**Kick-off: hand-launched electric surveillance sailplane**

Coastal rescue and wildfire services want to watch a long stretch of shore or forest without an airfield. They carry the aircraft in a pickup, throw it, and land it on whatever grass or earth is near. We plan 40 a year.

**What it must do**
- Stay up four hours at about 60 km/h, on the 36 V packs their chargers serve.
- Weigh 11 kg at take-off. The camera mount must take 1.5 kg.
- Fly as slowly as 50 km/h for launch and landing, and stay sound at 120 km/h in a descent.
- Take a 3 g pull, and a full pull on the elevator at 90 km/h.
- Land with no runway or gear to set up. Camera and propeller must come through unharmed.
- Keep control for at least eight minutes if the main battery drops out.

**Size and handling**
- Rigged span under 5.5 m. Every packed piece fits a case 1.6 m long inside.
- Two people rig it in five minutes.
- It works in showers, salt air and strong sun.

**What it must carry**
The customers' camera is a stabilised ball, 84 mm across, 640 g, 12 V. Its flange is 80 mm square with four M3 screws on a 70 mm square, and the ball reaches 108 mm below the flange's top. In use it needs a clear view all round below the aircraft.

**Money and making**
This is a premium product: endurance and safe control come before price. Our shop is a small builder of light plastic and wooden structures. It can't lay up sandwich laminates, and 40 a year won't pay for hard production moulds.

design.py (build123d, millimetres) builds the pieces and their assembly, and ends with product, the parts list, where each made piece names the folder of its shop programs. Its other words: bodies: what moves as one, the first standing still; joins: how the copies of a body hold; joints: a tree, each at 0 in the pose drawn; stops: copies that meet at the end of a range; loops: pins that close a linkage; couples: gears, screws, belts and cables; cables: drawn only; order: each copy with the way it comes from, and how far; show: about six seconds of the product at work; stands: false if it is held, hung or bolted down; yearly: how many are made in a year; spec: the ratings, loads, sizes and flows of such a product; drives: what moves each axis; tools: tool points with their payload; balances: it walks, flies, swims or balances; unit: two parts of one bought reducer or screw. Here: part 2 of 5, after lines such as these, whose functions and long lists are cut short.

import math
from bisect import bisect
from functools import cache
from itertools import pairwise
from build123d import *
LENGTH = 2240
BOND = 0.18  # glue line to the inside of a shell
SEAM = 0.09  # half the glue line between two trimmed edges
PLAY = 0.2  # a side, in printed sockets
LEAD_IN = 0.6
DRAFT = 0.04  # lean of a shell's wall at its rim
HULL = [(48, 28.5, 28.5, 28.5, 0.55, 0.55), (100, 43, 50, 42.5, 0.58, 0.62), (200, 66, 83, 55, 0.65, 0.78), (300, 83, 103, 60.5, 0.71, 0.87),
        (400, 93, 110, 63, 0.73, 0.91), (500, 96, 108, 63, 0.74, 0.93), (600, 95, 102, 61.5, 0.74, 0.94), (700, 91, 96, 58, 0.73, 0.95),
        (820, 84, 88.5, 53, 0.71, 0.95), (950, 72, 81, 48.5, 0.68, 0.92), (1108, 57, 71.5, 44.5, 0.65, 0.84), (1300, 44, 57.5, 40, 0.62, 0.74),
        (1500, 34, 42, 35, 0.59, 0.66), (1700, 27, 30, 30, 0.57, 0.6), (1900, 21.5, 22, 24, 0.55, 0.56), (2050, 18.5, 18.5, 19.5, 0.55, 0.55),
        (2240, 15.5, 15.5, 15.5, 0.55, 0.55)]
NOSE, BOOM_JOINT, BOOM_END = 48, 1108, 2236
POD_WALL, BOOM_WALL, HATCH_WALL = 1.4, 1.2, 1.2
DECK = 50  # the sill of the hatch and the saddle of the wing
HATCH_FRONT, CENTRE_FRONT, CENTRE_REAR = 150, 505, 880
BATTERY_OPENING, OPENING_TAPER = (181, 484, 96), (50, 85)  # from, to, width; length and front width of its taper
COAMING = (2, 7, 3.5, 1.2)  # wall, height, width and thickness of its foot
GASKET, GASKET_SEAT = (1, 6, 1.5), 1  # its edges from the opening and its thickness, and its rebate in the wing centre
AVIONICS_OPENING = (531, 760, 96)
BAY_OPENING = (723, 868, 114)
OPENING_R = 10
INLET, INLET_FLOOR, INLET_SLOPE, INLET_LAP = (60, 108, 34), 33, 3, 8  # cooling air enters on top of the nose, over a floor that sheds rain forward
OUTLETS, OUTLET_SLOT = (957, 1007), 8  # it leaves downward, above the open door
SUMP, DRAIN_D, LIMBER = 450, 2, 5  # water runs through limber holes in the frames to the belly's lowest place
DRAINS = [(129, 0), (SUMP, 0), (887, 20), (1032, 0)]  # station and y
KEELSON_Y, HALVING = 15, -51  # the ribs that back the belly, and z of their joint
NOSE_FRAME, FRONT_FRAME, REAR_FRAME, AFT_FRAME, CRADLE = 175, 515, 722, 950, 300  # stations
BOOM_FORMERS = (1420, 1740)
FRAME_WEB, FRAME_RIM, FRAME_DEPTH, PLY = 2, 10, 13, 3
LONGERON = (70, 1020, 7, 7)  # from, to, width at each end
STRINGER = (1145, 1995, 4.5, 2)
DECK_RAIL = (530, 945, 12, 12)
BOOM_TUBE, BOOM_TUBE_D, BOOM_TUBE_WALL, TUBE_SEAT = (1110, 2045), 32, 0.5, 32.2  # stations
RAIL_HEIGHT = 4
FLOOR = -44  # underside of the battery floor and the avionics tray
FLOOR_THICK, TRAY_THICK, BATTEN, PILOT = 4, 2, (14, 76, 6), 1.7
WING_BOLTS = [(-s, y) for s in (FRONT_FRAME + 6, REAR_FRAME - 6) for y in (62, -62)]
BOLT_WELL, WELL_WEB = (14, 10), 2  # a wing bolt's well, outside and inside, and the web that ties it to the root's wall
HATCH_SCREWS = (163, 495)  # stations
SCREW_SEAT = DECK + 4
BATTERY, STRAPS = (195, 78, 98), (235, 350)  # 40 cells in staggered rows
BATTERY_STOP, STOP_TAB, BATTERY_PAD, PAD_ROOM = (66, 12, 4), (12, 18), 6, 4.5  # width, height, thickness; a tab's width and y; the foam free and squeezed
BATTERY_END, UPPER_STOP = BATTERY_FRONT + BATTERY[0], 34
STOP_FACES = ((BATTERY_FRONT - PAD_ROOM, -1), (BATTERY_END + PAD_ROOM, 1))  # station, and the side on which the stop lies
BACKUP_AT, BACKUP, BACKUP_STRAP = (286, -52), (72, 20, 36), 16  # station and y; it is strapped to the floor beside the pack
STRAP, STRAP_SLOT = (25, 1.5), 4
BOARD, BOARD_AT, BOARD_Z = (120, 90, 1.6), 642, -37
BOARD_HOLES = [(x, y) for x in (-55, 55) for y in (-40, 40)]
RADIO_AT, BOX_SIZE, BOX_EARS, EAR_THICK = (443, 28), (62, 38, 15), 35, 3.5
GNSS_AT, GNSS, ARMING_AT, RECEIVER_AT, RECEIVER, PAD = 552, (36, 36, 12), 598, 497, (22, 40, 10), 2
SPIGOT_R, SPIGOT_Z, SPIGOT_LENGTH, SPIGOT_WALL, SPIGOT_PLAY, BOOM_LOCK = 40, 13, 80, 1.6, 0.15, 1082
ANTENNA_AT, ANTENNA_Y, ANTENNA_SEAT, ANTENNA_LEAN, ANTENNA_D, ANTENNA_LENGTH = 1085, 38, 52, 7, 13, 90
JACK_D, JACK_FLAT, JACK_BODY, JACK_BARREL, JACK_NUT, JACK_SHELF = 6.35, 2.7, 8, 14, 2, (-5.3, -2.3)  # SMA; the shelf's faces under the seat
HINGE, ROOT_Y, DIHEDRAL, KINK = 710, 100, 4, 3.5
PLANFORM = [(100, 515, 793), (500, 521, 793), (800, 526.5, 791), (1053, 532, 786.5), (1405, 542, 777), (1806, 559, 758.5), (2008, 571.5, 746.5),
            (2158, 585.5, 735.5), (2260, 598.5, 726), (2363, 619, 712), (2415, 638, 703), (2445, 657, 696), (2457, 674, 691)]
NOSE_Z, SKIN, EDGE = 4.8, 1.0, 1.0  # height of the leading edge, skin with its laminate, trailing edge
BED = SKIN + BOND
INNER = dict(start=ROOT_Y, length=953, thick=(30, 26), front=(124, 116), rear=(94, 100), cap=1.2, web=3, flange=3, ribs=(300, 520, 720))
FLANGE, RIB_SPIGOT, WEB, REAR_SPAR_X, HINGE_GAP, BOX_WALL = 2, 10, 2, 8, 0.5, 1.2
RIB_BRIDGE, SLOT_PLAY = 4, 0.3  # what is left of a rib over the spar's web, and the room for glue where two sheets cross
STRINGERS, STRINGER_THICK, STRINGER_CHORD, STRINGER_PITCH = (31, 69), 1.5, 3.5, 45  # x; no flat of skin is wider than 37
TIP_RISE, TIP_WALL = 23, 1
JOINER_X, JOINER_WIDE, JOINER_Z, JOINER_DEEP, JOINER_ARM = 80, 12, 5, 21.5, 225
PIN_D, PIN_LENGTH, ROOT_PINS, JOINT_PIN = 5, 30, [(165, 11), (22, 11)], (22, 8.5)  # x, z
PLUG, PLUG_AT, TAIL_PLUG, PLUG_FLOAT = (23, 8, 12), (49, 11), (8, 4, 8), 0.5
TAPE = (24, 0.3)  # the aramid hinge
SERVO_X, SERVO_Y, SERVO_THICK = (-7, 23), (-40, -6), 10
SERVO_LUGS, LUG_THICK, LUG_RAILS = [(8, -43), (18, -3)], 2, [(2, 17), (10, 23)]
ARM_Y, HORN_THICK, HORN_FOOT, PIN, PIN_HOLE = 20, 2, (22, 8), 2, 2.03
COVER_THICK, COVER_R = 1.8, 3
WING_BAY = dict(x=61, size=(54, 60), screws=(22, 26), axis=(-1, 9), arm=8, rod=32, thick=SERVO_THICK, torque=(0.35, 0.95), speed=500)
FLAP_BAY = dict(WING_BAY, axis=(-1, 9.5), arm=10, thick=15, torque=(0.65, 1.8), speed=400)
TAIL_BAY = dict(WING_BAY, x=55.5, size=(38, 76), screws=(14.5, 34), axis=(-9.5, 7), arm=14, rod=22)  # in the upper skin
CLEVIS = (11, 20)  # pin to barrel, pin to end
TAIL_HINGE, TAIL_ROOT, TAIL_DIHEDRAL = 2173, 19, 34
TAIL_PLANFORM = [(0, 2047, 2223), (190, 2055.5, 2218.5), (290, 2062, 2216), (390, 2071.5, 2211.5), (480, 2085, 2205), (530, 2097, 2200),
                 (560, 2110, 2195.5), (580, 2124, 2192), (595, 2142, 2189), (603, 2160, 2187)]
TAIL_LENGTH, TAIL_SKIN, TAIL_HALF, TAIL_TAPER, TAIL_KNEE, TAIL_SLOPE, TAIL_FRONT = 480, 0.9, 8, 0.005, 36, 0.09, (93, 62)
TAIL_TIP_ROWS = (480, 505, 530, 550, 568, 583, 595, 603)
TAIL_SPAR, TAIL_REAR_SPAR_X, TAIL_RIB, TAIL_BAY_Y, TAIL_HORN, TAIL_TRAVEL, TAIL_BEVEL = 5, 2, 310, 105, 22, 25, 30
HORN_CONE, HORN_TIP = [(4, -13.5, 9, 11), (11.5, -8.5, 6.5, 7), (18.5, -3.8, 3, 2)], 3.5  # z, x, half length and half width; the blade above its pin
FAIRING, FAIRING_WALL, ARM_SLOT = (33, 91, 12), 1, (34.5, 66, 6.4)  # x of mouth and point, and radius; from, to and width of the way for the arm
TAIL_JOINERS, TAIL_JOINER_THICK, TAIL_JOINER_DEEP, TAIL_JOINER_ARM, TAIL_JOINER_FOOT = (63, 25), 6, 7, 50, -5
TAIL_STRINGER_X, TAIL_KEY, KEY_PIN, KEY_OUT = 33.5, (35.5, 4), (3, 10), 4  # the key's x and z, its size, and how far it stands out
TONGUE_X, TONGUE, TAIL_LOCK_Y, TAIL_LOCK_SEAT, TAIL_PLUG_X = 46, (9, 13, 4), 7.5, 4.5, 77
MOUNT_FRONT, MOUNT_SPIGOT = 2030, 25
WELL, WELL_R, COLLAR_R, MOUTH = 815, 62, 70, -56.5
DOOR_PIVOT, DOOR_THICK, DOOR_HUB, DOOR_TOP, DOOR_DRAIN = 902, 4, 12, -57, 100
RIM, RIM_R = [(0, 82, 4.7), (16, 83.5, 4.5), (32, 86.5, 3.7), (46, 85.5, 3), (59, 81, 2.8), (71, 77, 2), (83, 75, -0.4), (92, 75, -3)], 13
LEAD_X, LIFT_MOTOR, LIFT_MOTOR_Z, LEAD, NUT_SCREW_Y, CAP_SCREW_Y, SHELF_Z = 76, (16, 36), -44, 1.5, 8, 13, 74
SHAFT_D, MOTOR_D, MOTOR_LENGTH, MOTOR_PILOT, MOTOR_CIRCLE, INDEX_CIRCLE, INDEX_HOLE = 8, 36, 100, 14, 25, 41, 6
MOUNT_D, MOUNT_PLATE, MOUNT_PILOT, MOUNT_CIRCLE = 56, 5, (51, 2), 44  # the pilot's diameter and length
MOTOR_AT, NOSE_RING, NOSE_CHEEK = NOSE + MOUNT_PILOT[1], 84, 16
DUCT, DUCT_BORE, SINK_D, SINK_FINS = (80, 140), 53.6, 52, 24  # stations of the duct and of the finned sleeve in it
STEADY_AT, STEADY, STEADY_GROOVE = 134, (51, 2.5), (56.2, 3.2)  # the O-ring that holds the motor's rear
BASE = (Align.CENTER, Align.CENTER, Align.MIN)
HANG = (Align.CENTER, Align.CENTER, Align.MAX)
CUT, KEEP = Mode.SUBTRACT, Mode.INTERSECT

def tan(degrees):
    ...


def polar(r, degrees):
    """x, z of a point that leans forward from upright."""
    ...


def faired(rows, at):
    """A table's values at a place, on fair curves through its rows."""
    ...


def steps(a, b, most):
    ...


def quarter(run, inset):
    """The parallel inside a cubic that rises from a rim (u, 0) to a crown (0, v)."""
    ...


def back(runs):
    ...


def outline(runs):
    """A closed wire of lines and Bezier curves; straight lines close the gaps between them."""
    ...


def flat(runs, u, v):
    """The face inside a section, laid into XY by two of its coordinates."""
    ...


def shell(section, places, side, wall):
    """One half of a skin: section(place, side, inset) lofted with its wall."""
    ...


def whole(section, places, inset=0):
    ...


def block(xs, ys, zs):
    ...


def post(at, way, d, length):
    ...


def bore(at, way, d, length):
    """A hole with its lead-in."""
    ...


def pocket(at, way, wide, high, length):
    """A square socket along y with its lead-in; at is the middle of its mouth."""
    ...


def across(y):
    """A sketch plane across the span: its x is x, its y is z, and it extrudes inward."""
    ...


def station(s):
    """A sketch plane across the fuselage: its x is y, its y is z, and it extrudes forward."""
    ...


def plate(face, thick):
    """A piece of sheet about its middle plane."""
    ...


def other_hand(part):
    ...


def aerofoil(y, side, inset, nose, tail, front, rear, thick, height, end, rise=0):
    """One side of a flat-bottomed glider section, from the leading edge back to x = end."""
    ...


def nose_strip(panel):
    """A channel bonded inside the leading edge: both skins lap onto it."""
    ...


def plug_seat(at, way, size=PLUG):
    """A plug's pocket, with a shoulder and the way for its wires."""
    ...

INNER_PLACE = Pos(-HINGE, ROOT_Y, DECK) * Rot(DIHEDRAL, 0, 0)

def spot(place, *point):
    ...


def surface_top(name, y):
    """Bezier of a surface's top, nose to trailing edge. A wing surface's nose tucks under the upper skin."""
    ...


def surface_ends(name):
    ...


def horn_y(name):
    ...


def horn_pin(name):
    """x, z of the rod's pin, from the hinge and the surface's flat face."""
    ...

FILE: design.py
@cache
def make_ruddervator_horn():
    """A cone on a broad oval foot, bonded onto the facing. It narrows to a pointed blade for the clevis."""
    (x, z), (neck, middle, long, _) = horn_pin("ruddervator"), HORN_CONE[-1]
    top = surface_top("ruddervator", horn_y("ruddervator") - HORN_CONE[0][3])
    with BuildPart() as part:
        for high, at, a, b in HORN_CONE:
            with BuildSketch(Plane.XY.offset(high)), Locations((at, 0)):
                Ellipse(a, b)
        loft()
        with BuildSketch(across(0)):
            add(flat([top, [(top[-1][0], 0, 0), (0, 0, 0)], [(0, 0, top[0][2])]], 0, 2))
        extrude(amount=HORN_CONE[0][3] + 1, both=True, mode=CUT)
        with BuildSketch(across(0)):
            with Locations((x, z)):
                Circle(2.3)
            Polygon((middle - long + 0.5, neck - 2), (middle + long - 1.5, neck - 2), (x + 2.2, z), (x + 0.6, z + HORN_TIP), (x - 0.6, z + HORN_TIP), (x - 2.4, z + 0.8), align=None)
            with Locations((x, z)):
                Circle(PIN_HOLE / 2, mode=CUT)
        extrude(amount=HORN_THICK / 2, both=True)
    return part.part


@cache
def make_hinge_tape(name):
    a, b = surface_ends(name)
    half = TAPE[0] / 2 if name != "ruddervator" else 9
    with BuildSketch() as plan:
        Polygon((-half, a + 4), (half, a + 4), (half, b - 4), (-half, b - 4), align=None)
    return plate(plan.sketch, TAPE[1])


def cover_screws(bay):
    return [(u * bay["screws"][0], v * bay["screws"][1]) for u in (-1, 1) for v in (-1, 1)]


def servo_place(bay):
    return Pos(bay["axis"][0], ARM_Y, bay["axis"][1])


def servo_frame(bay, bed, lip):
    """Bonded round the opening, and open at the rear for the rod."""
    long, wide = bay["size"]
    with BuildPart() as part:
        add(block((-long / 2, long / 2 + lip), (-wide / 2 - 4, wide / 2 + 4), (bed, 4)))
        add(block((-long, long / 2 - 3), (-wide / 2 + 3, wide / 2 - 3), (0, 5)), mode=CUT)
        add(block((-long, long / 2), (-wide / 2, wide / 2), (0, COVER_THICK)), mode=CUT)
        with Locations(Pos(0, 0, COVER_THICK)), Locations(*cover_screws(bay)):
            Cylinder(3.2, 5.2, align=BASE)
            Cylinder(1.5 / 2, 5.2, align=BASE, mode=CUT)
    return part.part


@cache
def make_wing_servo_frame():
    return servo_frame(WING_BAY, BED, 4)


@cache
def make_tail_servo_frame():
    return servo_frame(TAIL_BAY, TAIL_SKIN + BOND, 3)


def servo_cover(bay):
    """It carries the servo on two rails, which lie along the rod's push. A rib stiffens it where there is room under the servo."""
    under = bay["axis"][1] - bay["thick"] / 2 - PLAY
    with BuildPart() as part:
        with BuildSketch():
            RectangleRounded(bay["size"][0] - 0.5, bay["size"][1] - 0.5, COVER_R)
        extrude(amount=COVER_THICK)
        if under > COVER_THICK + 1:
            add(block((-bay["screws"][0], bay["screws"][0]), (ARM_Y - 11.5, ARM_Y - 5.5), (1, under)))
        for (x, y), rail in zip(SERVO_LUGS, LUG_RAILS):
            top = spot(servo_place(bay), x, y, -LUG_THICK / 2)
            add(block([bay["axis"][0] + u for u in rail], (top.Y - 2.7, top.Y + 2.7), (1, top.Z)))
            with Locations(top):
                Cylinder(PILOT / 2, 5.1, align=HANG, mode=CUT)
        with Locations(*cover_screws(bay)):
            Cylinder(2.3 / 2, 2 * COVER_THICK, mode=CUT)
            Cone(2, 1, 1, align=BASE, mode=CUT)
    return part.part


@cache
def make_left_servo_cover():
    return servo_cover(WING_BAY)


@cache
def make_right_servo_cover():
    return other_hand(make_left_servo_cover())


@cache
def make_left_flap_cover():
    return servo_cover(FLAP_BAY)


def make_right_flap_cover():
    return other_hand(make_left_flap_cover())


def blister(x, long, r):
    """Half a streamlined body under z = 0, about the rod's line."""
    with BuildPart() as part:
        with BuildSketch(Plane.XY.shift_origin((x, ARM_Y, 0))):
            Ellipse(long, r)
            Rectangle(4 * long, 2 * r, align=(Align.CENTER, Align.MAX), mode=CUT)
        revolve(axis=Axis((0, ARM_Y, 0), (1, 0, 0)), revolution_arc=-180)
    return part.part


@cache
def make_left_blister_cover():
    x = -6
    with BuildPart() as part:
        add(servo_cover(WING_BAY))
        add(blister(x, 20.5, 6.4))
        add(blister(x, 19.3, 5.2), mode=CUT)
        with BuildSketch():
            with Locations((x, ARM_Y)):
                Ellipse(19.3, 5.2)
        extrude(amount=COVER_THICK, mode=CUT)
        add(block((-WING_BAY["size"][0], x), (ARM_Y - 2, ARM_Y + 2), (1, COVER_THICK)), mode=CUT)  # way for the push rod
        for at in cover_screws(WING_BAY):
            add(post((*at, 0), (0, 0, -1), 4.2, 8), mode=CUT)
    return part.part


def make_right_blister_cover():
    return other_hand(make_left_blister_cover())


def make_left_tail_cover():
    return other_hand(make_right_tail_cover())


@cache
def make_right_tail_cover():
    """It lies in the upper skin, with the servo hanging from it."""
    return servo_cover(TAIL_BAY)


def arm_slot(y, inset=0):
    rear, front, wide = ARM_SLOT
    with BuildSketch() as plan:
        with Locations(((rear + front) / 2, y)):
            SlotOverall(front - rear - 2 * inset, wide - 2 * inset)
    return plan.sketch


@cache
def make_tail_fairing():
    """Half a bullet over the servo's arm, open aft for the rod. Its floor, z = 0, is taped under the skin, and a lug finds the slot there."""
    mouth, point, r = FAIRING
    half, lug = ARM_SLOT[2] / 2, ARM_SLOT[1] - 5

    def bullet(inset):
        with BuildPart() as body:
            with BuildSketch():
                with BuildLine():
                    side = Bezier((mouth, r - inset), (mouth + 0.75 * (point - mouth), r - inset), (point - 5 * inset, 0.5))
                    Polyline(side @ 1, (point - 5 * inset, 0), (mouth, 0), side @ 0)
                make_face()
            revolve(axis=Axis.X, revolution_arc=-180)
        return body.part

    with BuildPart() as part:
        add(bullet(0))
        add(bullet(FAIRING_WALL) - block((0, point), (-r, r), (-FAIRING_WALL, 1)), mode=CUT)
        extrude(arm_slot(0, PLAY), amount=TAIL_SKIN)
        add(block((0, lug), (-half, half), (-2 * FAIRING_WALL, 2)), mode=CUT)
    return part.part


@cache
def make_servo(thick=SERVO_THICK):
    with BuildPart() as part:
        add(block(SERVO_X, SERVO_Y, (-thick / 2, thick / 2)))
        fillet(part.edges().filter_by(Axis.Y), 1.2)
        for x, y in SERVO_LUGS:
            with Locations((x, y)):
                Box(6, 6, LUG_THICK)
                Cylinder(2.4 / 2, LUG_THICK, mode=CUT)
        add(post((0, SERVO_Y[1], 0), (0, -1, 0), 5.06, 6), mode=CUT)
    return part.part


@cache
def make_servo_arm(length):
    with BuildPart() as part:
        add(post((0, SERVO_Y[1] - 6, 0), (0, 1, 0), 5, 8))
        add(post((0, SERVO_Y[1] + 0.5, 0), (0, 1, 0), 7, 4.6))
        with BuildSketch(across(0)):
            Circle(3.5)
            Polygon((3.4, 0.5), (2.5, length), (-2.5, length), (-3.4, 0.5), align=None)
            with Locations((0, length)):
                Circle(2.5)
                Circle(PIN_HOLE / 2, mode=CUT)
        extrude(amount=HORN_THICK / 2, both=True)
    return part.part


@cache
def make_clevis():
    """Sprung steel fork with its pin at the origin; the M2.5 barrel points along x."""
    with BuildPart() as part:
        with BuildSketch(across(0)):
            Circle(2.3)
            Polygon((0, -2.3), (CLEVIS[0] + 1, -1.2), (CLEVIS[0] + 1, 1.2), (0, 2.3), align=None)
        extrude(amount=HORN_THICK / 2 + 0.7, both=True)
        Box(2 * CLEVIS[0], HORN_THICK + 0.2, 8, mode=CUT)
        add(post((0, -1.5, 0), (0, 1, 0), PIN, 3))
        add(post((CLEVIS[0], 0, 0), (1, 0, 0), 4.4, CLEVIS[1] - CLEVIS[0]))
        add(post((CLEVIS[0], 0, 0), (1, 0, 0), 2.5, CLEVIS[1]), mode=CUT)
    return part.part


# ---------------------------------------------------------------- tail

def tail_half(x, y):
    """Half the thickness behind the nose: level back to the knee, then a flat facet to the hinge."""
    return TAIL_HALF - TAIL_TAPER * y - TAIL_SLOPE * max(TAIL_KNEE - x, 0)


def tail_front(y):
    return TAIL_FRONT[0] + (TAIL_FRONT[1] - TAIL_FRONT[0]) * y / TAIL_LENGTH


def tail_section(y, side, inset, end=HINGE_GAP):
    nose = TAIL_HINGE - faired(TAIL_PLANFORM, y)[0]
    shrink = 1 if y <= TAIL_LENGTH else nose / (TAIL_HINGE - faired(TAIL_PLANFORM, TAIL_LENGTH)[0])
    front, knee = tail_front(min(y, TAIL_LENGTH)) * shrink, TAIL_KNEE * shrink
    reach, high = nose - front, tail_half(knee, y) - SEAM
    curve = quarter([(reach, 0), (reach - DRAFT * 0.55 * high, 0.55 * high), (0.6 * reach, high), (0, high)], inset)
    level = side * (high + SEAM - inset)
    return [[(front + u, y, side * (SEAM + v)) for u, v in curve], [(front, y, level), (knee, y, level)],
            [(knee, y, level), (end, y, side * (tail_half(end, y) - inset))]]


TAIL_SPAN = (FLANGE + SEAM, TAIL_LENGTH - SEAM)
TAIL_BED = TAIL_SKIN + BOND
TAIL_ROWS = steps(*TAIL_SPAN, 80)
TAIL_LOCK_HOLE, TAIL_BOX = 6.8, TAIL_JOINER_ARM + 2


def tail_spar_x(y):
    return tail_front(y) - TAIL_SPAR / 2 - 0.5


@cache
def make_left_tail_upper_skin():
    with BuildPart() as part:
        add(shell(tail_section, TAIL_ROWS, 1, TAIL_SKIN))
        with BuildSketch():
            with Locations((TAIL_BAY["x"], TAIL_BAY_Y)):
                RectangleRounded(*TAIL_BAY["size"], COVER_R)
        extrude(amount=10, mode=CUT)
    return part.part


def make_right_tail_upper_skin():
    return other_hand(make_left_tail_upper_skin())


@cache
def make_left_tail_lower_skin():
    with BuildPart() as part:
        add(shell(tail_section, TAIL_ROWS, -1, TAIL_SKIN))
        with BuildSketch():
            add(arm_slot(horn_y("ruddervator")))
            with Locations((TONGUE_X, TAIL_LOCK_Y)):
                Circle(TAIL_LOCK_HOLE / 2)
        extrude(amount=-10, mode=CUT)
    return part.part


def make_right_tail_lower_skin():
    return other_hand(make_left_tail_lower_skin())


def tail_beam(x, thick):
    a, b = TAIL_SPAN[0] + 0.3, TAIL_SPAN[1] - 1.5
    with BuildSketch() as side:
        Polygon(*[(y, way * (tail_half(x, y) - TAIL_BED)) for y, way in ((a, -1), (b, -1), (b, 1), (a, 1))], align=None)
    return plate(side.sketch, thick)


@cache
def make_tail_spar():
    return tail_beam(TAIL_KNEE, TAIL_SPAR)


@cache
def make_tail_rear_spar():
    return tail_beam(TAIL_REAR_SPAR_X, WEB)


def tail_rib_face(y, front):
    """The room between the skins, from the rear spar to x = front."""
    rear = TAIL_REAR_SPAR_X + WEB + SEAM
    top = [(x, tail_half(x, y) - TAIL_BED) for x in (front, TAIL_KNEE, rear)]
    with BuildSketch() as face:
        Polygon(*top, *[(x, -z) for x, z in top[::-1]], align=None)
    return face.sketch


@cache
def make_tail_rib():
    with BuildSketch() as face:
        add(tail_rib_face(TAIL_RIB + PLY / 2, tail_spar_x(TAIL_RIB + PLY / 2) - TAIL_SPAR / 2 - 0.05))
        with Locations((TAIL_KNEE + 14, 0)):
            SlotOverall(24, 4, mode=CUT)
        with Locations((TAIL_STRINGER_X, SLOT_PLAY / 2)):
            Rectangle(STRINGER_THICK + SLOT_PLAY, 10, align=(Align.CENTER, Align.MAX), mode=CUT)
    return plate(face.sketch, PLY)


@cache
def make_tail_stringer():
    a, b, x = TAIL_BOX + SLOT_PLAY, TAIL_LENGTH - RIB_SPIGOT - SLOT_PLAY, TAIL_STRINGER_X - STRINGER_THICK / 2
    with BuildSketch() as side:
        Polygon(*[(y, way * (tail_half(x, y) - TAIL_BED)) for y, way in ((a, -1), (b, -1), (b, 1), (a, 1))], align=None)
        with Locations((TAIL_RIB, 0)):
            Rectangle(PLY + SLOT_PLAY, 10, align=(Align.CENTER, Align.MIN), mode=CUT)
        for u, v in (*pairwise(steps(a + 2, TAIL_RIB - 3, STRINGER_PITCH)), *pairwise(steps(TAIL_RIB + 3, b - 2, STRINGER_PITCH))):
            with Locations(((u + v) / 2, 0)):
                SlotOverall(v - u - 5, 2 * (tail_half(x, v) - TAIL_BED - 2.5), mode=CUT)
    return plate(side.sketch, STRINGER_THICK)


@cache
def make_tail_nose_strip():
    return nose_strip("tail")


def tail_outline(y):
    return flat(tail_section(y, 1, 0) + back(tail_section(y, -1, 0)), 0, 2)


@cache
def make_tail_root_rib():
    """A box that laps the spar over its whole length: the spar's bending reaches both joiners through it, not through the skins."""
    def rim(y, rear, wall):
        front = tail_spar_x(y) - TAIL_SPAR / 2 - SEAM - wall
        top = [(x, y, tail_half(x, y) - TAIL_BED - wall) for x in (front, TAIL_KNEE, rear) if x >= rear]
        return Wire.make_polygon([*top, *[(x, y, -z) for x, _, z in top[::-1]]])

    deep, cross, sleeve, rear = TONGUE[1] + 2, TAIL_BOX - 8, TAIL_JOINER_THICK / 2 + 1.5, TAIL_REAR_SPAR_X + WEB + SEAM
    with BuildPart() as part:
        with BuildSketch(across(FLANGE)):
            add(tail_outline(FLANGE))
        extrude(amount=FLANGE)
        add(Solid.make_loft([rim(y, rear, 0) for y in (FLANGE, TAIL_BOX)], ruled=True))
        add(Solid.make_loft([rim(y, TAIL_JOINERS[0] + sleeve, BOX_WALL) for y in (TAIL_PLUG[2] + 2, cross)], ruled=True), mode=CUT)
        add(block((TAIL_JOINERS[1] + sleeve, TAIL_JOINERS[0] - sleeve), (deep, cross), (-10, 10)), mode=CUT)
        add(block((0, TAIL_JOINERS[1] - sleeve), (FLANGE + 4, cross + 4), (-10, 10)), mode=CUT)
        for x in TAIL_JOINERS:
            add(pocket((x, 0, 0), 1, TAIL_JOINER_THICK + 2 * PLAY, TAIL_JOINER_DEEP + 2 * PLAY, TAIL_BOX + 1), mode=CUT)
        add(pocket((TONGUE_X, 0, 0), 1, TONGUE[0] + 2 * PLAY, TONGUE[2] + 2 * PLAY, deep + 1), mode=CUT)
        add(plug_seat((TAIL_PLUG_X, 0, 0), 1, TAIL_PLUG), mode=CUT)
        add(post((TAIL_PLUG_X - 2, cross - 1, 0), (0, 1, 0), 4, 10), mode=CUT)
        for way in (1, -1):  # it serves either half
            add(post((TONGUE_X, TAIL_LOCK_Y, way * TAIL_LOCK_SEAT), (0, 0, way), TAIL_LOCK_HOLE - 0.4, 5), mode=CUT)
            add(post((TAIL_KEY[0], 0, way * TAIL_KEY[1]), (0, 1, 0), KEY_PIN[0] + PLAY, KEY_PIN[1] - KEY_OUT), mode=CUT)
        add(post((TONGUE_X, TAIL_LOCK_Y, -6), (0, 0, 1), 3.4, 12), mode=CUT)
    return part.part


@cache
def make_tail_tip():
    with BuildPart() as part:
        add(whole(tail_section, TAIL_TIP_ROWS))
        with BuildSketch(across(TAIL_LENGTH)):
            add(tail_rib_face(TAIL_LENGTH, tail_spar_x(TAIL_LENGTH) - TAIL_SPAR / 2 - 0.3))
        extrude(amount=RIB_SPIGOT)
        add(whole(lambda y, side, inset: tail_section(y, side, inset, 8), steps(TAIL_LENGTH + FLANGE, 565, 21), TIP_WALL), mode=CUT)
        with BuildSketch(across(TAIL_LENGTH + FLANGE + 1)):
            with Locations((TAIL_KNEE + 3, 0)):
                SlotOverall(28, 5)
        extrude(amount=RIB_SPIGOT + 4, mode=CUT)
    return part.part


TAIL_PLACE = Pos(-TAIL_HINGE, 0, 0) * Rot(TAIL_DIHEDRAL, 0, 0) * Pos(0, TAIL_ROOT, 0)


def tail_joiner_side(grow, top):
    """One half of the V joiner in the aircraft's y and z, from its foot round its arm."""
    half, tip = TAIL_JOINER_DEEP / 2, TAIL_JOINER_ARM
    arm = [(-11, -half - grow), (tip - 1, -half - grow), (tip, 1 - half), (tip, half - 1), (tip - 1, half), (-0.2, half), (-0.2, 6.6)]
    return [(5 + grow, TAIL_JOINER_FOOT), *[(p.Y, p.Z) for p in (spot(TAIL_PLACE, 0, y, z) for y, z in arm[:top])]]


@cache
def make_tail_joiner():
    half = tail_joiner_side(0, 7)
    with BuildSketch() as side:
        Polygon(*half, *[(-y, z) for y, z in half[::-1]], align=None)
    with BuildPart() as part:
        extrude(side.sketch, amount=TAIL_JOINER_THICK / 2, both=True)
        add(post((0, TAIL_JOINER_FOOT, 0), (0, 1, 0), 3, 10), mode=CUT)  # M3
        add(post((0, TAIL_JOINER_FOOT, 0), (0, 1, 0), 2.5, 12), mode=CUT)
    return part.part

def make_tail_mount():
    """The top of the boom's end, with the pads for both halves."""
    inset, front = BOOM_WALL + BOND, MOUNT_FRONT - MOUNT_SPIGOT
    joiners = [TAIL_HINGE - x for x in TAIL_JOINERS]
    with BuildPart() as pad:
        with BuildSketch(across(0)):
            add(tail_outline(0))
        extrude(amount=8)
        add(block((TONGUE_X - TONGUE[0] / 2, TONGUE_X + TONGUE[0] / 2), (-1, TONGUE[1]), (-TONGUE[2] / 2, TONGUE[2] / 2)))
        chamfer(pad.edges().group_by(Axis.Y)[-1], LEAD_IN)
        add(post((TONGUE_X, TAIL_LOCK_Y, -3), (0, 0, 1), 4, 6), mode=CUT)
    seat = TAIL_PLACE * (plug_seat((TAIL_PLUG_X, 0, 0), -1, TAIL_PLUG) + block((TAIL_PLUG_X - 6, TAIL_PLUG_X + 6), (0, 5), (-4, 4)))
    key = TAIL_PLACE * bore((TAIL_KEY[0], 0, TAIL_KEY[1]), (0, -1, 0), KEY_PIN[0] + 0.6, KEY_OUT + 0.5)  # a half on the wrong side misses it
    with BuildPart() as part:
        add(hull_body(front, BOOM_END + 1, inset))
        add(hull_half(MOUNT_FRONT + SEAM, BOOM_END + 1, 1))
        with BuildPart():
            add(post((-BOOM_END - SEAM, 0, 0), (-1, 0, 0), 2 * HULL[-1][1] + 0.4, LENGTH - BOOM_END - SEAM))
            fillet(edges().sort_by(Axis.X)[0], 3)
        add([TAIL_PLACE * pad.part, mirror(TAIL_PLACE * pad.part, Plane.XZ, mode=Mode.PRIVATE)])
        add(post((-front, 0, 0), (-1, 0, 0), TUBE_SEAT, BOOM_TUBE[1] - front), mode=CUT)
        add(post((1 - front, 0, 0), (-1, 0, 0), 30, joiners[0] - front - 22), mode=CUT)
        add(post((1 - front, 0, 0), (-1, 0, 0), 19, joiners[0] - front - 5), mode=CUT)
        add(post((-joiners[1] - 7, 0, 0), (-1, 0, 0), 25, BOOM_END - joiners[1] - 8), mode=CUT)
        add(post((-LENGTH, 0, 0), (1, 0, 0), 5, 8), mode=CUT)  # breather
        add(block((-joiners[0] - 7, 7 - joiners[1]), (-8, 8), (-25, 8)), mode=CUT)  # between the joiners; it is solid under their screws
        for hole in (seat, key):
            add([hole, mirror(hole, Plane.XZ, mode=Mode.PRIVATE)], mode=CUT)
        slot = tail_joiner_side(0.15, 2)
        for s in joiners:
            with BuildSketch(station(s)):
                Polygon(*slot, *[(-y, z) for y, z in slot[::-1]], align=None)
            extrude(amount=TAIL_JOINER_THICK / 2 + 0.15, both=True, mode=CUT)
            add(post((-s, 0, -25), (0, 0, 1), 3.4, 25), mode=CUT)
    return part.part


# ---------------------------------------------------------------- fuselage

def hull_section(s, side, inset):
    """The upper or lower half of the fuselage at a station, from left to right."""
    wide, top, belly, above, below = faired(HULL, s)
    high, full = (top - SEAM, above) if side > 0 else (belly - SEAM, below)
    curve = quarter([(wide, 0), (wide - DRAFT * full * high, full * high), (full * wide, high), (0, high)], inset)
    return [[(-s, u, side * (SEAM + v)) for u, v in curve], [(-s, -u, side * (SEAM + v)) for u, v in curve[::-1]]]


def hull_rows(a, b):
    return steps(a, b, min(55, (b - a) / 2))


@cache
def hull_body(a, b, inset=0):
    return whole(hull_section, hull_rows(a, b), inset)


@cache
def hull_half(a, b, side, inset=0, past=0):
    """One half as a solid; past carries it beyond the parting, widening with the draft."""
    def rim(runs):
        (x, y, z) = runs[0][0]
        return runs + [[(x, hand * (y + DRAFT * past), z - side * past)] for hand in (-1, 1) if past]
    return Solid.make_loft([outline(rim(hull_section(s, side, inset))) for s in hull_rows(a, b)])


def hull_face(s, inset):
    return flat(hull_section(s, 1, inset) + back(hull_section(s, -1, inset)), 1, 2)


def hull_z(s, y, side, inset=0):
    """Height of the fuselage's surface above or below a point of its plan."""
    curve = Edge.make_bezier(*hull_section(s, side, inset)[0])
    return min((curve @ (k / 100) for k in range(101)), key=lambda p: abs(p.Y - abs(y))).Z


def recess(inset):
    """The step in the pod's top that takes the hatch and the wing."""
    front, rear, lean = -HATCH_FRONT + 0.5 + inset, -CENTRE_REAR - 0.5 - inset, 80 * tan(3)
    with BuildPart() as part:
        with BuildSketch(across(0)) as side:
            Polygon((rear, DECK - inset), (front, DECK - inset), (front + lean, DECK + 80), (rear - lean, DECK + 80), align=None)
            fillet(side.vertices().group_by(Axis.Y)[0], 0.4 + 1.2 * inset)
        extrude(amount=120, both=True)
    return part.part


def opening(size, grow=0):
    with BuildSketch() as plan:
        with Locations((-(size[0] + size[1]) / 2, 0)):
            RectangleRounded(size[1] - size[0] + 2 * grow, size[2] + 2 * grow, OPENING_R + grow)
    return plan.sketch


def battery_opening(grow=0):
    """It narrows with the deck, which keeps a sill for the coaming."""
    front, rear, wide = BATTERY_OPENING
    half = [(grow - front, OPENING_TAPER[1] / 2 + grow), (-front - OPENING_TAPER[0], wide / 2 + grow), (-rear - grow, wide / 2 + grow)]
    with BuildSketch() as plan:
        Polygon(*half, *[(x, -y) for x, y in half[::-1]], align=None)
        fillet(plan.vertices(), OPENING_R + grow)
    return plan.sketch


def saddle_opening(grow=0):
    with BuildSketch() as plan:
        add([opening(AVIONICS_OPENING, grow), opening(BAY_OPENING, grow)])
        fillet([v for v in plan.vertices() if abs(abs(v.Y) - AVIONICS_OPENING[2] / 2 - grow) < 0.01 and v.X < grow - BAY_OPENING[0]], 4)
    return plan.sketch


def inlet():
    with BuildSketch() as plan:
        with Locations((-(INLET[0] + INLET[1]) / 2, 0)):
            RectangleRounded(INLET[1] - INLET[0], INLET[2], 5)
    return plan.sketch


def outlets():
    with BuildSketch() as plan:
        with Locations((-sum(OUTLETS) / 2, 0)), GridLocations(0, 2 * OUTLET_SLOT, 1, 3):
            SlotOverall(OUTLETS[1] - OUTLETS[0], OUTLET_SLOT)
    return plan.sketch


DECK_HOLES = [(x, y, 5.5) for x, y in WING_BOLTS] + [(-s, 0, 4.5) for s in HATCH_SCREWS]
ROOF_HOLES = [(-ANTENNA_AT - 1, y, ANTENNA_D + 3) for y in (ANTENNA_Y, -ANTENNA_Y)] + [(-BOOM_LOCK, 0, 9)]
BELLY_HOLES = [(-WELL, 0, 2 * COLLAR_R + PLAY), (-DOOR_PIVOT, 0, 22 + PLAY)]
POD_SPAN = (NOSE + SEAM, BOOM_JOINT - SEAM)


def make_pod_upper_shell():
    with BuildPart() as room:
        add(hull_half(POD_SPAN[0] - 3, POD_SPAN[1] + 3, 1, POD_WALL, 3))
        add(recess(POD_WALL), mode=CUT)
        fillet([e for e in room.edges() if e.center().Z > DECK + 3 and min(abs(e.center().X + s) for s in (HATCH_FRONT, CENTRE_REAR)) < 6], 1)
    with BuildPart() as part:
        add(hull_half(*POD_SPAN, 1))
        add(recess(0), mode=CUT)
        add(room.part, mode=CUT)
        with BuildSketch(Plane.XY.offset(DECK - 5)):
            add([battery_opening(), saddle_opening()])
            for x, y, d in DECK_HOLES + ROOF_HOLES:
                with Locations((x, y)):
                    Circle(d / 2)
        extrude(amount=40, mode=CUT)
        with BuildSketch(Plane.XY.offset(DECK / 2)):
            add(inlet())
        extrude(amount=80, mode=CUT)
    return part.part


def well_rim(inset=0):
    """A round bead, sunk in the belly but for its crest. It shields the shut door's edge in a landing, and stays clear of the door's swing."""
    def centre(angle, r, proud):
        y, x = polar(r, angle)
        belly = Edge.make_bezier(*hull_section(WELL - x, -1, 0)[0])
        t = bisect(range(1000), -y, key=lambda k: -(belly @ (k / 1000)).Y) / 1000
        return belly @ t + (belly % t).cross(Vector(1, 0, 0)) * (RIM_R - proud)

    left = [centre(*row) for row in RIM]
    path = Edge.make_spline([*(Vector(p.X, -p.Y, p.Z) for p in left[:0:-1]), *left])
    return Solid.make_loft([Wire.make_circle(RIM_R - inset, Plane(path @ t, x_dir=Vector(0, 0, 1).project_to_plane(Plane((0, 0, 0), z_dir=path % t)), z_dir=path % t))
                            for t in steps(0, 1, 0.05)])


def make_pod_lower_shell():
    """The belly, in one smooth piece with the well's rim. Its seam with the upper shell is filled and sanded flush"""
    with BuildPart() as part:
        add(hull_half(*POD_SPAN, -1))
        add(well_rim())
        add(hull_half(POD_SPAN[0] - 3, POD_SPAN[1] + 3, -1, POD_WALL, 3), mode=CUT)
        add(well_rim(POD_WALL), mode=CUT)
        for x, y, d in (*BELLY_HOLES, *((-s, y, DRAIN_D) for s, y in DRAINS)):
            add(post((x, y, -20), (0, 0, -1), d, 60), mode=CUT)
        with BuildSketch(Plane.XY.offset(-20)):
            add(outlets())
        extrude(amount=-60, mode=CUT)
    return part.part


def make_hatch_coaming():
    """Water that passes the hatch's seam runs off the deck outside it."""
    wall, high, foot, thick = COAMING
    with BuildPart() as part:
        extrude(battery_opening(foot), amount=thick)
        extrude(battery_opening(wall), amount=high)
        extrude(battery_opening(), amount=high, mode=CUT)
    return part.part


def make_saddle_gasket():
    """Closed-cell EPDM foam."""
    with BuildSketch() as plan:
        add(saddle_opening(GASKET[1]))
        add(saddle_opening(GASKET[0]), mode=CUT)
    return plate(plan.sketch, GASKET[2])


HATCH_ROWS = steps(HATCH_FRONT + 0.5, CENTRE_FRONT - 0.5, 25)
HATCH_HOLE = 8.5


def make_hatch():
    with BuildPart() as part:
        add(shell(hull_section, HATCH_ROWS, 1, HATCH_WALL))
        split(bisect_by=Plane.XY.offset(DECK + SEAM))
        for s in HATCH_SCREWS:
            add(post((-s, 0, DECK), (0, 0, 1), HATCH_HOLE, 80), mode=CUT)
    return part.part


def hatch_frame(s):
    """An arch under the hatch with the well for its screw."""
    inset = HATCH_WALL + BOND
    with BuildPart() as web:
        with BuildSketch(station(s)):
            add(hull_face(s, inset + 1))
            if s > CRADLE:
                with Locations((36, DECK + 22), (-36, DECK + 22)):
                    SlotOverall(48, 30, mode=CUT)
        extrude(amount=FRAME_WEB / 2, both=True)
    with BuildPart() as part:
        add(hull_half(s - 7, s + 7, 1, inset))
        add(hull_half(s - 8, s + 8, 1, inset + 1.6, 3), mode=CUT)
        add(web.part)
        add(post((-s, 0, DECK), (0, 0, 1), HATCH_HOLE + 2.5, hull_z(s - 6, 6, 1, inset + 0.3) - DECK))
        split(bisect_by=Plane.XY.offset(DECK))
        add(post((-s, 0, SCREW_SEAT), (0, 0, 1), HATCH_HOLE - 0.3, 80), mode=CUT)
        add(post((-s, 0, DECK), (0, 0, 1), 4.5, 10), mode=CUT)
    return part.part


def make_hatch_front_frame():
    return hatch_frame(HATCH_SCREWS[0])


def make_hatch_rear_frame():
    return hatch_frame(HATCH_SCREWS[1])


UNDER_DECK = DECK - POD_WALL - BOND
MOTOR_HOLES, MOUNT_HOLES = [[polar(circle / 2, 45 + 90 * k) for k in range(4)] for circle in (MOTOR_CIRCLE, MOUNT_CIRCLE)]


def rail_notches(s, wall, width, long):
    return [block((-s - long, -s + long), (hand * (min(faired(HULL, s + k)[0] for k in (-long, long)) - wall - BOND - width - 0.3), hand * 120),
                  (-RAIL_HEIGHT / 2 - SEAM, RAIL_HEIGHT / 2 + SEAM)) for hand in (1, -1)]


def pod_frame(s, rim, bosses, ledges):
    """A T-section ring under the deck, with bosses (x, y, insert's diameter and length) and ledges for the floors."""
    inset, (a, b) = POD_WALL + BOND, rim
    with BuildPart() as part:
        add(hull_body(a, b, inset))
        add(hull_body(a - 1, b + 1, inset + 1.4), mode=CUT)
        with BuildSketch(station(s + FRAME_WEB)):
            add(hull_face(s + FRAME_WEB / 2, inset + 0.7))
            with BuildSketch(mode=CUT):
                add(hull_face(s, inset + FRAME_DEPTH))
                with Locations((0, FLOOR)):
                    Rectangle(300, UNDER_DECK - FRAME_DEPTH - FLOOR, align=(Align.CENTER, Align.MIN), mode=KEEP)
        extrude(amount=FRAME_WEB)
        add(block((-a, -b), (-hull_y(a, b, DECK, inset + 0.5), hull_y(a, b, DECK, inset + 0.5)), (UNDER_DECK - 1.6, DECK)))
        for x, y, d, long in bosses:
            add(post((x, y, DECK), (0, 0, -1), d + 6, long + 7))
            add(block((x, -s - 1), (y - 2, y + 2), (DECK - long - 7, DECK)))
        inboard = min(faired(HULL, at)[0] for at in (a - 1.5, b + 1.5)) - inset - LONGERON[2] - 0.3
        for hand in (1, -1):  # the flange goes round the longeron
            add(block((-a, -b), (hand * (inboard - 3), hand * hull_y(a, b, -9, inset + 0.7)), (-9, 9)))
        for way in ledges:
            add(block((-s - 1, -s - 1 - way * 11), (-32, 32), (FLOOR - 2.5, FLOOR)))
        split(bisect_by=Plane.XY.offset(UNDER_DECK), keep=Keep.BOTTOM)
        for x, y, d, long in bosses:
            add(post((x, y, UNDER_DECK), (0, 0, -1), d, long), mode=CUT)
            add(post((x, y, UNDER_DECK), (0, 0, -1), d - 0.6, long + 7), mode=CUT)
        add(rail_notches((a + b) / 2, POD_WALL, LONGERON[2], (b - a) / 2 + 1.5), mode=CUT)
        add(post((1 - a, 0, hull_z(s, 0, -1, inset)), (-1, 0, 0), LIMBER, b - a + 2), mode=CUT)
    return part.part


def hull_y(a, b, z, inset):
    """The least half width between two stations at a height."""
    def half(s):
        curve = Edge.make_bezier(*hull_section(s, 1 if z > 0 else -1, inset)[0])
        return min((curve @ (k / 200) for k in range(201)), key=lambda p: abs(p.Z - z)).Y
    return min(half(a), half(b))


def make_nose_frame():
    """In a landing the battery bears on its upper stop, and on the plywood one that stands against its web."""
    wide, high, _ = BATTERY_STOP
    with BuildPart() as part:
        add(pod_frame(NOSE_FRAME, (NOSE_FRAME - 4, STOP_FACES[0][0]), [(-HATCH_SCREWS[0], 0, 5, 6)], [1]))
        add(block((-NOSE_FRAME, -STOP_FACES[0][0]), (-wide / 2, wide / 2), (UPPER_STOP, UPPER_STOP + high + 1.5)))
    return part.part


def make_motor_frame():
    """A cone that the thrust only wedges tighter into the nose, tied by ribs and cheeks to the motor's duct and a bulkhead.
    Air spills off the inlet's floor, turns forward, where it drops its water, and runs aft through the fins."""
    inset, aft, wall, (front, rear) = POD_WALL + BOND, (-1, 0, 0), 1.4, DUCT
    floor, half, long = Pos(-INLET[0], 0, INLET_FLOOR) * Rot(0, INLET_SLOPE, 0), INLET[2] / 2, INLET[1] - INLET[0] + INLET_LAP
    with BuildPart() as room:
        add(hull_body(MOTOR_AT + 4, rear - FRAME_WEB, inset + wall))
        for side in (1, -1):  # between cone and bulkhead a cheek stays on either side of each longeron
            add(block((-NOSE_RING, FRAME_WEB + 6 - rear), (-80, 80), (side * NOSE_CHEEK, side * 80)))
        add(floor * block((10, INLET[0] - rear), (-half - wall, half + wall), (-wall, 50)) - floor * block((-long, -rear), (-half, half), (-2 * wall, 50)), mode=CUT)
        add(block((-INLET[0], -INLET[1]), (-wall / 2, wall / 2), (DUCT_BORE / 2 + 0.5, INLET_FLOOR + 4)), mode=CUT)  # the floor stands on the duct
        add([post((-front, 0, 0), aft, DUCT_BORE + 2 * BOX_WALL, rear - front), post((3 - STEADY_AT, 0, 0), aft, STEADY_GROOVE[0] + 3, 8)], mode=CUT)
        add(post((-NOSE, 0, 0), aft, MOUNT_CIRCLE + 2, 8))
        for k in range(4):
            turn = Rot(45 + 90 * k, 0, 0)
            add([turn * block((-NOSE, -rear), (-1.5, 1.5), (MOUNT_CIRCLE / 2, DUCT_BORE / 2 + 5)), turn * post((-NOSE, 0, MOUNT_CIRCLE / 2), aft, 8, 12)], mode=CUT)
    with BuildPart() as part:
        add(hull_body(POD_SPAN[0], rear, inset))
        add(room.part, mode=CUT)
        add(floor * block((10, -long - 1), (-half, half), (0, 50)), mode=CUT)
        add(post((-NOSE, 0, 0), aft, MOUNT_PILOT[0] + PLAY, MOUNT_PILOT[1]), mode=CUT)
        add(post((-NOSE, 0, 0), aft, MOTOR_D + 1.2, front), mode=CUT)
        add(bore((-rear, 0, 0), (1, 0, 0), DUCT_BORE, rear - front + 2), mode=CUT)
        add(post((STEADY_GROOVE[1] / 2 - STEADY_AT, 0, 0), aft, *STEADY_GROOVE), mode=CUT)
        for y, z in MOUNT_HOLES:
            add([post((-MOTOR_AT, y, z), aft, 4, 6), post((-MOTOR_AT, y, z), aft, 3.3, 7.5)], mode=CUT)
        for a, b in pairwise(steps(LONGERON[0], rear, 7)):
            add(rail_notches((a + b) / 2, POD_WALL, LONGERON[2], (b - a) / 2 + 0.5), mode=CUT)
    return part.part


def make_front_wing_frame():
    return pod_frame(FRONT_FRAME, (FRONT_FRAME - 4, FRONT_FRAME + 8), [(-HATCH_SCREWS[1], 0, 5, 6), *[(x, y, 6, 8) for x, y in WING_BOLTS[:2]]], [1, -1])


def make_rear_wing_frame():
    inboard = deck_edge(REAR_FRAME + FRAME_WEB) - DECK_RAIL[2] - SEAM
    with BuildPart() as part:
        add(pod_frame(REAR_FRAME, (REAR_FRAME - FRAME_RIM, REAR_FRAME + 1), [(x, y, 6, 8) for x, y in WING_BOLTS[2:]], [-1]))
        for hand in (1, -1):
            add(block((-DECK_RAIL[0], -DECK_RAIL[1]), (hand * inboard, hand * 120), (UNDER_DECK - RAIL_HEIGHT - SEAM, DECK)), mode=CUT)
    return part.part


def former(s, wall, rail, window):
    """A plywood ring, sized at its narrower face."""
    wide = faired(HULL, s + PLY / 2)[0] - wall - BOND
    with BuildSketch() as face:
        add(hull_face(s + PLY / 2, wall + BOND - 0.06))
        add(window, mode=CUT)
        with Locations((wide, 0), (-wide, 0)):
            Rectangle(2 * rail_width(rail, s) + 0.4, RAIL_HEIGHT + 0.2, mode=CUT)
    return plate(face.sketch, PLY)


def make_aft_frame():
    return former(AFT_FRAME, POD_WALL, LONGERON, hull_face(AFT_FRAME, POD_WALL + 15))


def boom_former(s):
    with BuildSketch() as hole:
        Circle(TUBE_SEAT / 2)
    return former(s, BOOM_WALL, STRINGER, hole.sketch)


def make_front_boom_former():
    return boom_former(BOOM_FORMERS[0])


def make_rear_boom_former():
    return boom_former(BOOM_FORMERS[1])


def make_boom_tube():
    """It carries the tail's bending and twist where the boom is slim, and the tail's loom."""
    with BuildPart() as part:
        with BuildSketch(station(BOOM_TUBE[1])):
            Circle(BOOM_TUBE_D / 2)
            Circle(BOOM_TUBE_D / 2 - BOOM_TUBE_WALL, mode=CUT)
        extrude(amount=BOOM_TUBE[1] - BOOM_TUBE[0])
    return part.part


def make_battery_cradle():
    with BuildSketch() as face:
        add(hull_face(CRADLE - PLY / 2, POD_WALL + BOND - 0.04))
        with Locations((0, FLOOR)):
            Rectangle(300, 200, align=(Align.CENTER, Align.MIN), mode=CUT)
        with Locations((KEELSON_Y, HALVING), (-KEELSON_Y, HALVING)):
            Rectangle(PLY + SLOT_PLAY, 20, align=(Align.CENTER, Align.MAX), mode=CUT)
        with Locations((0, hull_z(CRADLE, 0, -1, POD_WALL + BOND))):
            Circle(LIMBER / 2, mode=CUT)
    return plate(face.sketch, PLY)


@cache
def make_keelson():
    """It stands between the belly and the battery floor, where the aircraft lands, and is halved into the cradle. y is the aircraft's z."""
    a, b = STOP_FACES[0][0] + 1, FRONT_FRAME - 5
    sole = [(-s, hull_z(s, KEELSON_Y + PLY / 2, -1, POD_WALL + BOND)) for s in steps(a, b, 42)]
    notches = [(a, 12, 3), (b, 12, 3), *((s, STRAP[0] + 2, STRAP[1] + 1) for s in STRAPS), (CRADLE, PLY + SLOT_PLAY, FLOOR - HALVING + SLOT_PLAY),
               *((-x, BATTEN[0] + SLOT_PLAY, BATTEN[2] + SEAM) for x, _ in BOX_SCREWS[:2])]  # station, length, depth
    with BuildSketch() as side:
        with BuildLine():
            Spline(*sole)
            Polyline(sole[-1], (-b, FLOOR), (-a, FLOOR), sole[0])
        make_face()
        for s, long, deep in notches:
            with Locations((-s, FLOOR)):
                Rectangle(long, 2 * deep, mode=CUT)
        for s in (CRADLE - 10, SUMP):  # limber holes
            with Locations((-s, hull_z(s, KEELSON_Y, -1, POD_WALL))):
                Circle(3, mode=CUT)
    return plate(side.sketch, PLY)


def rail_width(size, s):
    return size[2] + (size[3] - size[2]) * (s - size[0]) / (size[1] - size[0])


def rail(size, half_width):
    """A strip of plywood along the inside of a shell."""
    edge = [(-s, half_width(s)) for s in steps(size[0], size[1], 35)]
    inner = [(x, y - rail_width(size, -x)) for x, y in edge]
    with BuildSketch() as plan:
        with BuildLine():
            Spline(*edge)
            Spline(*inner)
            Line(edge[0], inner[0])
            Line(edge[-1], inner[-1])
        make_face()
    return plate(plan.sketch, RAIL_HEIGHT)


def seam_rail(size, wall):
    """It backs the seam between two shells."""
    return rail(size, lambda s: faired(HULL, s)[0] - wall - BOND - DRAFT * RAIL_HEIGHT / 2 + 0.06)


def deck_edge(s):
    return hull_y(s, s, UNDER_DECK, POD_WALL + BOND + 0.1)


@cache
def make_deck_rail():
    """It carries the tail's load along the deck, past the openings over the camera."""
    return rail(DECK_RAIL, deck_edge)


@cache
def make_longeron():
    return seam_rail(LONGERON, POD_WALL)


@cache
def make_boom_stringer():
    return seam_rail(STRINGER, BOOM_WALL)


BOX_SCREWS = [(-RADIO_AT[0] + u * BOX_EARS, v * RADIO_AT[1]) for v in (1, 0, -1) for u in (1, -1)]


def make_battery_floor():
    a, b = NOSE_FRAME + FRAME_WEB + 0.5, FRONT_FRAME - 0.5
    half = [(-a, 35), (-255, 62), (-b + 20, 62), (-b, 45)]
    with BuildSketch() as plan:
        Polygon(*half, *[(x, -y) for x, y in half[::-1]], align=None)
        with Locations(*[(-s, hand * (BATTERY[1] + STRAP_SLOT) / 2) for s in STRAPS for hand in (1, -1)]):
            Rectangle(STRAP[0] + 2, STRAP_SLOT, mode=CUT)
        with Locations((-(STRAPS[0] + CRADLE) / 2 - 3, 0), (-(STRAPS[1] + CRADLE) / 2 + 3, 0)):
            SlotOverall(56, 24, rotation=90, mode=CUT)
        with Locations((-BACKUP_AT[0], -(BATTERY[1] + STRAP_SLOT) / 2)):
            Rectangle(BACKUP_STRAP + 2, STRAP_SLOT, mode=CUT)
        with Locations(*[(-s - way * BATTERY_STOP[2] / 2, hand * STOP_TAB[1]) for s, way in STOP_FACES for hand in (1, -1)]):
            Rectangle(BATTERY_STOP[2] + PLAY, STOP_TAB[0] + PLAY, mode=CUT)
        with Locations(*BOX_SCREWS):
            Circle(PILOT / 2, mode=CUT)
    return plate(plan.sketch, FLOOR_THICK)


@cache
def make_radio_batten():
    """It gives the screws of the radios and the power module their depth under the floor."""
    with BuildSketch() as plan:
        Rectangle(*BATTEN[:2])
        with GridLocations(0, RADIO_AT[1], 1, 3):
            Circle(PILOT / 2, mode=CUT)
    return plate(plan.sketch, BATTEN[2])


@cache
def make_battery_stop():
    """It stands on two tabs in the floor. With their pads the stops take a pack of 193 to 199."""
    wide, high, thick = BATTERY_STOP
    with BuildSketch() as face:
        Rectangle(wide, high, align=(Align.CENTER, Align.MIN))
        with Locations((STOP_TAB[1], 0), (-STOP_TAB[1], 0)):
            Rectangle(STOP_TAB[0], FLOOR_THICK - PLAY, align=(Align.CENTER, Align.MAX))
    return plate(face.sketch, thick)


def make_avionics_tray():
    a, b = FRONT_FRAME + FRAME_WEB + 0.5, REAR_FRAME - 0.5
    with BuildPart() as part:
        add(block((-a, -b), (-48, 48), (FLOOR, FLOOR + TRAY_THICK)))
        for hand in (1, -1):
            add(block((-a, -b), (hand * 46, hand * 48), (FLOOR - 5, FLOOR + 12)))
        with BuildSketch(Plane.XY.offset(FLOOR)):
            with Locations((-BOARD_AT, 0)):
                RectangleRounded(BOARD[0] - 24, BOARD[1] - 22, 10)
            with Locations((-b, 0)):
                RectangleRounded(28, LIFT_MOTOR[0] + 4, 3)  # the lift motor swings out through it
        extrude(amount=TRAY_THICK, mode=CUT)
        with Locations((-BOARD_AT, 0, BOARD_Z)), Locations(*BOARD_HOLES):
            Cylinder(3.5, BOARD_Z - FLOOR, align=HANG)
            Cylinder(4 / 2, 4, align=HANG, mode=CUT)
            Cylinder(3.3 / 2, BOARD_Z - FLOOR, align=HANG, mode=CUT)
    return part.part


def make_power_board():
    with BuildPart() as part:
        with BuildSketch():
            Rectangle(*BOARD[:2])
            with Locations(*BOARD_HOLES):
                Circle(3.2 / 2, mode=CUT)
        extrude(amount=BOARD[2])
    return part.part


def stub(inset):
    """Both wing roots, blended from the pod's shoulders to the panels."""
    def section(y, nose, tail, thick):
        sizes = (HINGE - nose, HINGE - tail, INNER["front"][0], INNER["rear"][0], thick, NOSE_Z, HINGE - tail + (38 if inset else 0))
        runs = aerofoil(y, 1, inset, *sizes) + back(aerofoil(y, -1, inset, *sizes))
        return outline([[(x - HINGE, v, z + DECK + SEAM) for x, v, z in run] for run in runs])

    root, blend = (*PLANFORM[0][1:], INNER["thick"][0]), (CENTRE_FRONT + 3, CENTRE_REAR - 4, 34)
    out = ROOT_Y + 0.5 if not inset else ROOT_Y - 4.5
    return Solid.make_loft([section(-out, *root), section(-62, *blend), section(62, *blend), section(out, *root)], ruled=True)


def make_wing_centre():
    """The roof over the wing, with both root fairings and the joiner's sleeve."""
    wall, a, b = 1.2, CENTRE_FRONT, CENTRE_REAR
    joiner = [spot(INNER_PLACE, 0, 0, z).Z for z in (JOINER_Z, JOINER_Z + JOINER_DEEP)]
    x = JOINER_X - HINGE
    with BuildPart() as root:  # in the inner panel's frame
        for u, z in ROOT_PINS:
            add(post((u, -1, z), (0, -1, 0), 9.5, PIN_LENGTH / 2 + 2))
        add(block((PLUG_AT[0] - 13.2, PLUG_AT[0] + 13.2), (-1, -PLUG[2] - 1.5), (PLUG_AT[1] - 5.7, PLUG_AT[1] + 5.7)))
    cuts = [block((-120, 220), (0, 10), (-10, 50)), plug_seat((PLUG_AT[0], 0, PLUG_AT[1]), -1),
            *[bore((u, 0, z), (0, -1, 0), PIN_D + 0.3, PIN_LENGTH / 2 + 4) for u, z in ROOT_PINS]]
    with BuildPart() as room:
        add(hull_half(a + wall, b - wall, 1, wall))
        split(bisect_by=Plane.XY.offset(DECK + 2))
        add(stub(wall))
        for u, v in WING_BOLTS:  # the fuselage hangs on these wells, which join floor, roof and root
            add(post((u, v, DECK), (0, 0, 1), BOLT_WELL[0], 80), mode=CUT)
            add(block((u - WELL_WEB / 2, u + WELL_WEB / 2), (v, math.copysign(ROOT_Y, v)), (DECK, DECK + 80)), mode=CUT)
        add(post((-ARMING_AT, 0, ARMING_Z - 3), (0, 0, 1), 19, 10), mode=CUT)  # the arming switch's cup, closed all round to the roof
    with BuildPart() as part:
        add(hull_half(a, b, 1))
        split(bisect_by=Plane.XY.offset(DECK))
        add(stub(0))
        add(room.part, mode=CUT)
        with BuildSketch(Plane.XY.offset(DECK + 0.5)):  # the land for the gasket
            add(saddle_opening(GASKET[1] + 2))
            add(saddle_opening(-1), mode=CUT)
        extrude(amount=2)
        with BuildSketch(Plane.XY.offset(DECK - 1)):
            add(saddle_opening())
            with Locations((-GNSS_AT, 0)):
                Rectangle(52, 200, mode=CUT)
        extrude(amount=3.5, mode=CUT)
        add(block((-GNSS_AT - GNSS[0] / 2, -GNSS_AT + GNSS[0] / 2), (-10, 10), (DECK + 0.5, DECK + 3)))
        add(block((x - JOINER_WIDE / 2 - 1.8, x + JOINER_WIDE / 2 + 1.8), (3 - ROOT_Y, ROOT_Y - 3), (DECK + 0.6, joiner[1] + 1.9)))
        with BuildSketch(Plane.XY.offset(DECK + GASKET_SEAT)):  # its rebate
            add(saddle_opening(GASKET[1] + 0.7))
            add(saddle_opening(-0.5), mode=CUT)
        extrude(amount=-3, mode=CUT)
        add([INNER_PLACE * root.part, mirror(INNER_PLACE * root.part, Plane.XZ, mode=Mode.PRIVATE)])
        for u, v in WING_BOLTS:
            add(post((u, v, SCREW_SEAT), (0, 0, 1), BOLT_WELL[1], 80), mode=CUT)
            add(post((u, v, DECK), (0, 0, 1), 5.5, 10), mode=CUT)
        for cut in cuts:
            add([INNER_PLACE * cut, mirror(INNER_PLACE * cut, Plane.XZ, mode=Mode.PRIVATE)], mode=CUT)
        for hand in (1, -1):
            add(pocket((x, hand * (ROOT_Y - 0.2), sum(joiner) / 2), -hand, JOINER_WIDE + 2 * PLAY, joiner[1] - joiner[0] + 2 * PLAY, ROOT_Y), mode=CUT)
        add(post((-ARMING_AT, 0, ARMING_Z), (0, 0, 1), 15, 10), mode=CUT)
        add(post((-ARMING_AT, 0, DECK + 20), (0, 0, 1), 12.2, 60), mode=CUT)
    return part.part


ARMING_Z = round(faired(HULL, ARMING_AT)[1]) - 2


BOOM_UPPER_SPAN, BOOM_LOWER_SPAN = [(BOOM_JOINT + 2 * SEAM, end - SEAM) for end in (MOUNT_FRONT, BOOM_END)]
TAIL_SCREW_HOLES = [(x - TAIL_HINGE, 0, 3.4) for x in TAIL_JOINERS]


def make_boom_upper_shell():
    with BuildPart() as part:
        add(shell(hull_section, hull_rows(*BOOM_UPPER_SPAN), 1, BOOM_WALL))
    return part.part


def make_boom_lower_shell():
    with BuildPart() as part:
        add(shell(hull_section, hull_rows(*BOOM_LOWER_SPAN), -1, BOOM_WALL))
        for x, y, d in TAIL_SCREW_HOLES:
            add(post((x, y, 0), (0, 0, -1), d, 30), mode=CUT)
    return part.part


SPIGOT_END = BOOM_JOINT - SPIGOT_LENGTH
BOOM_PLUG = Pos(-SPIGOT_END, 0, SPIGOT_Z) * Rot(0, 0, 90)  # its y points aft
ANTENNAS = [Pos(-ANTENNA_AT, y, ANTENNA_SEAT) * Rot(0, -ANTENNA_LEAN, 0) for y in (ANTENNA_Y, -ANTENNA_Y)]
BOOM_LOCK_SEAT = SPIGOT_Z + SPIGOT_R + 4


def plug_collar(way):
    return BOOM_PLUG * block((-13.2, 13.2), (0, way * (PLUG[2] + 1.5)), (-5.7, 5.7))


def jack_bracket(hand):
    """In an antenna's frame: a shelf on the socket's shoulder."""
    side, top = JACK_BODY / 2 + PLAY + SPIGOT_WALL, JACK_SHELF[1]
    with BuildPart() as part:
        with BuildSketch(Plane.YZ):
            Polygon(*[(hand * y, z) for y, z in ((-11, top), (side - 1.2, top), (side, top - 2), (side, -15), (2, -30), (-11, -30))[::-hand]], align=None)
        extrude(amount=side, both=True)
    return part.part


def jack_seat():
    """The jack slides in from the front with its coax on: its flat between the shelf's cheeks, its square body under them."""
    half, r = JACK_BODY / 2 + PLAY, JACK_D / 2 + PLAY / 2
    return [block((-half, 8), (-half, half), (JACK_SHELF[0] - JACK_BODY - PLAY, JACK_SHELF[0])),
            (post((0, 0, 0), (0, 0, -1), 2 * r, 7) + block((0, 8), (-r, r), (-7, 0))) - block((-8, 9), (JACK_FLAT + PLAY / 2, 8), (-8, 1))]
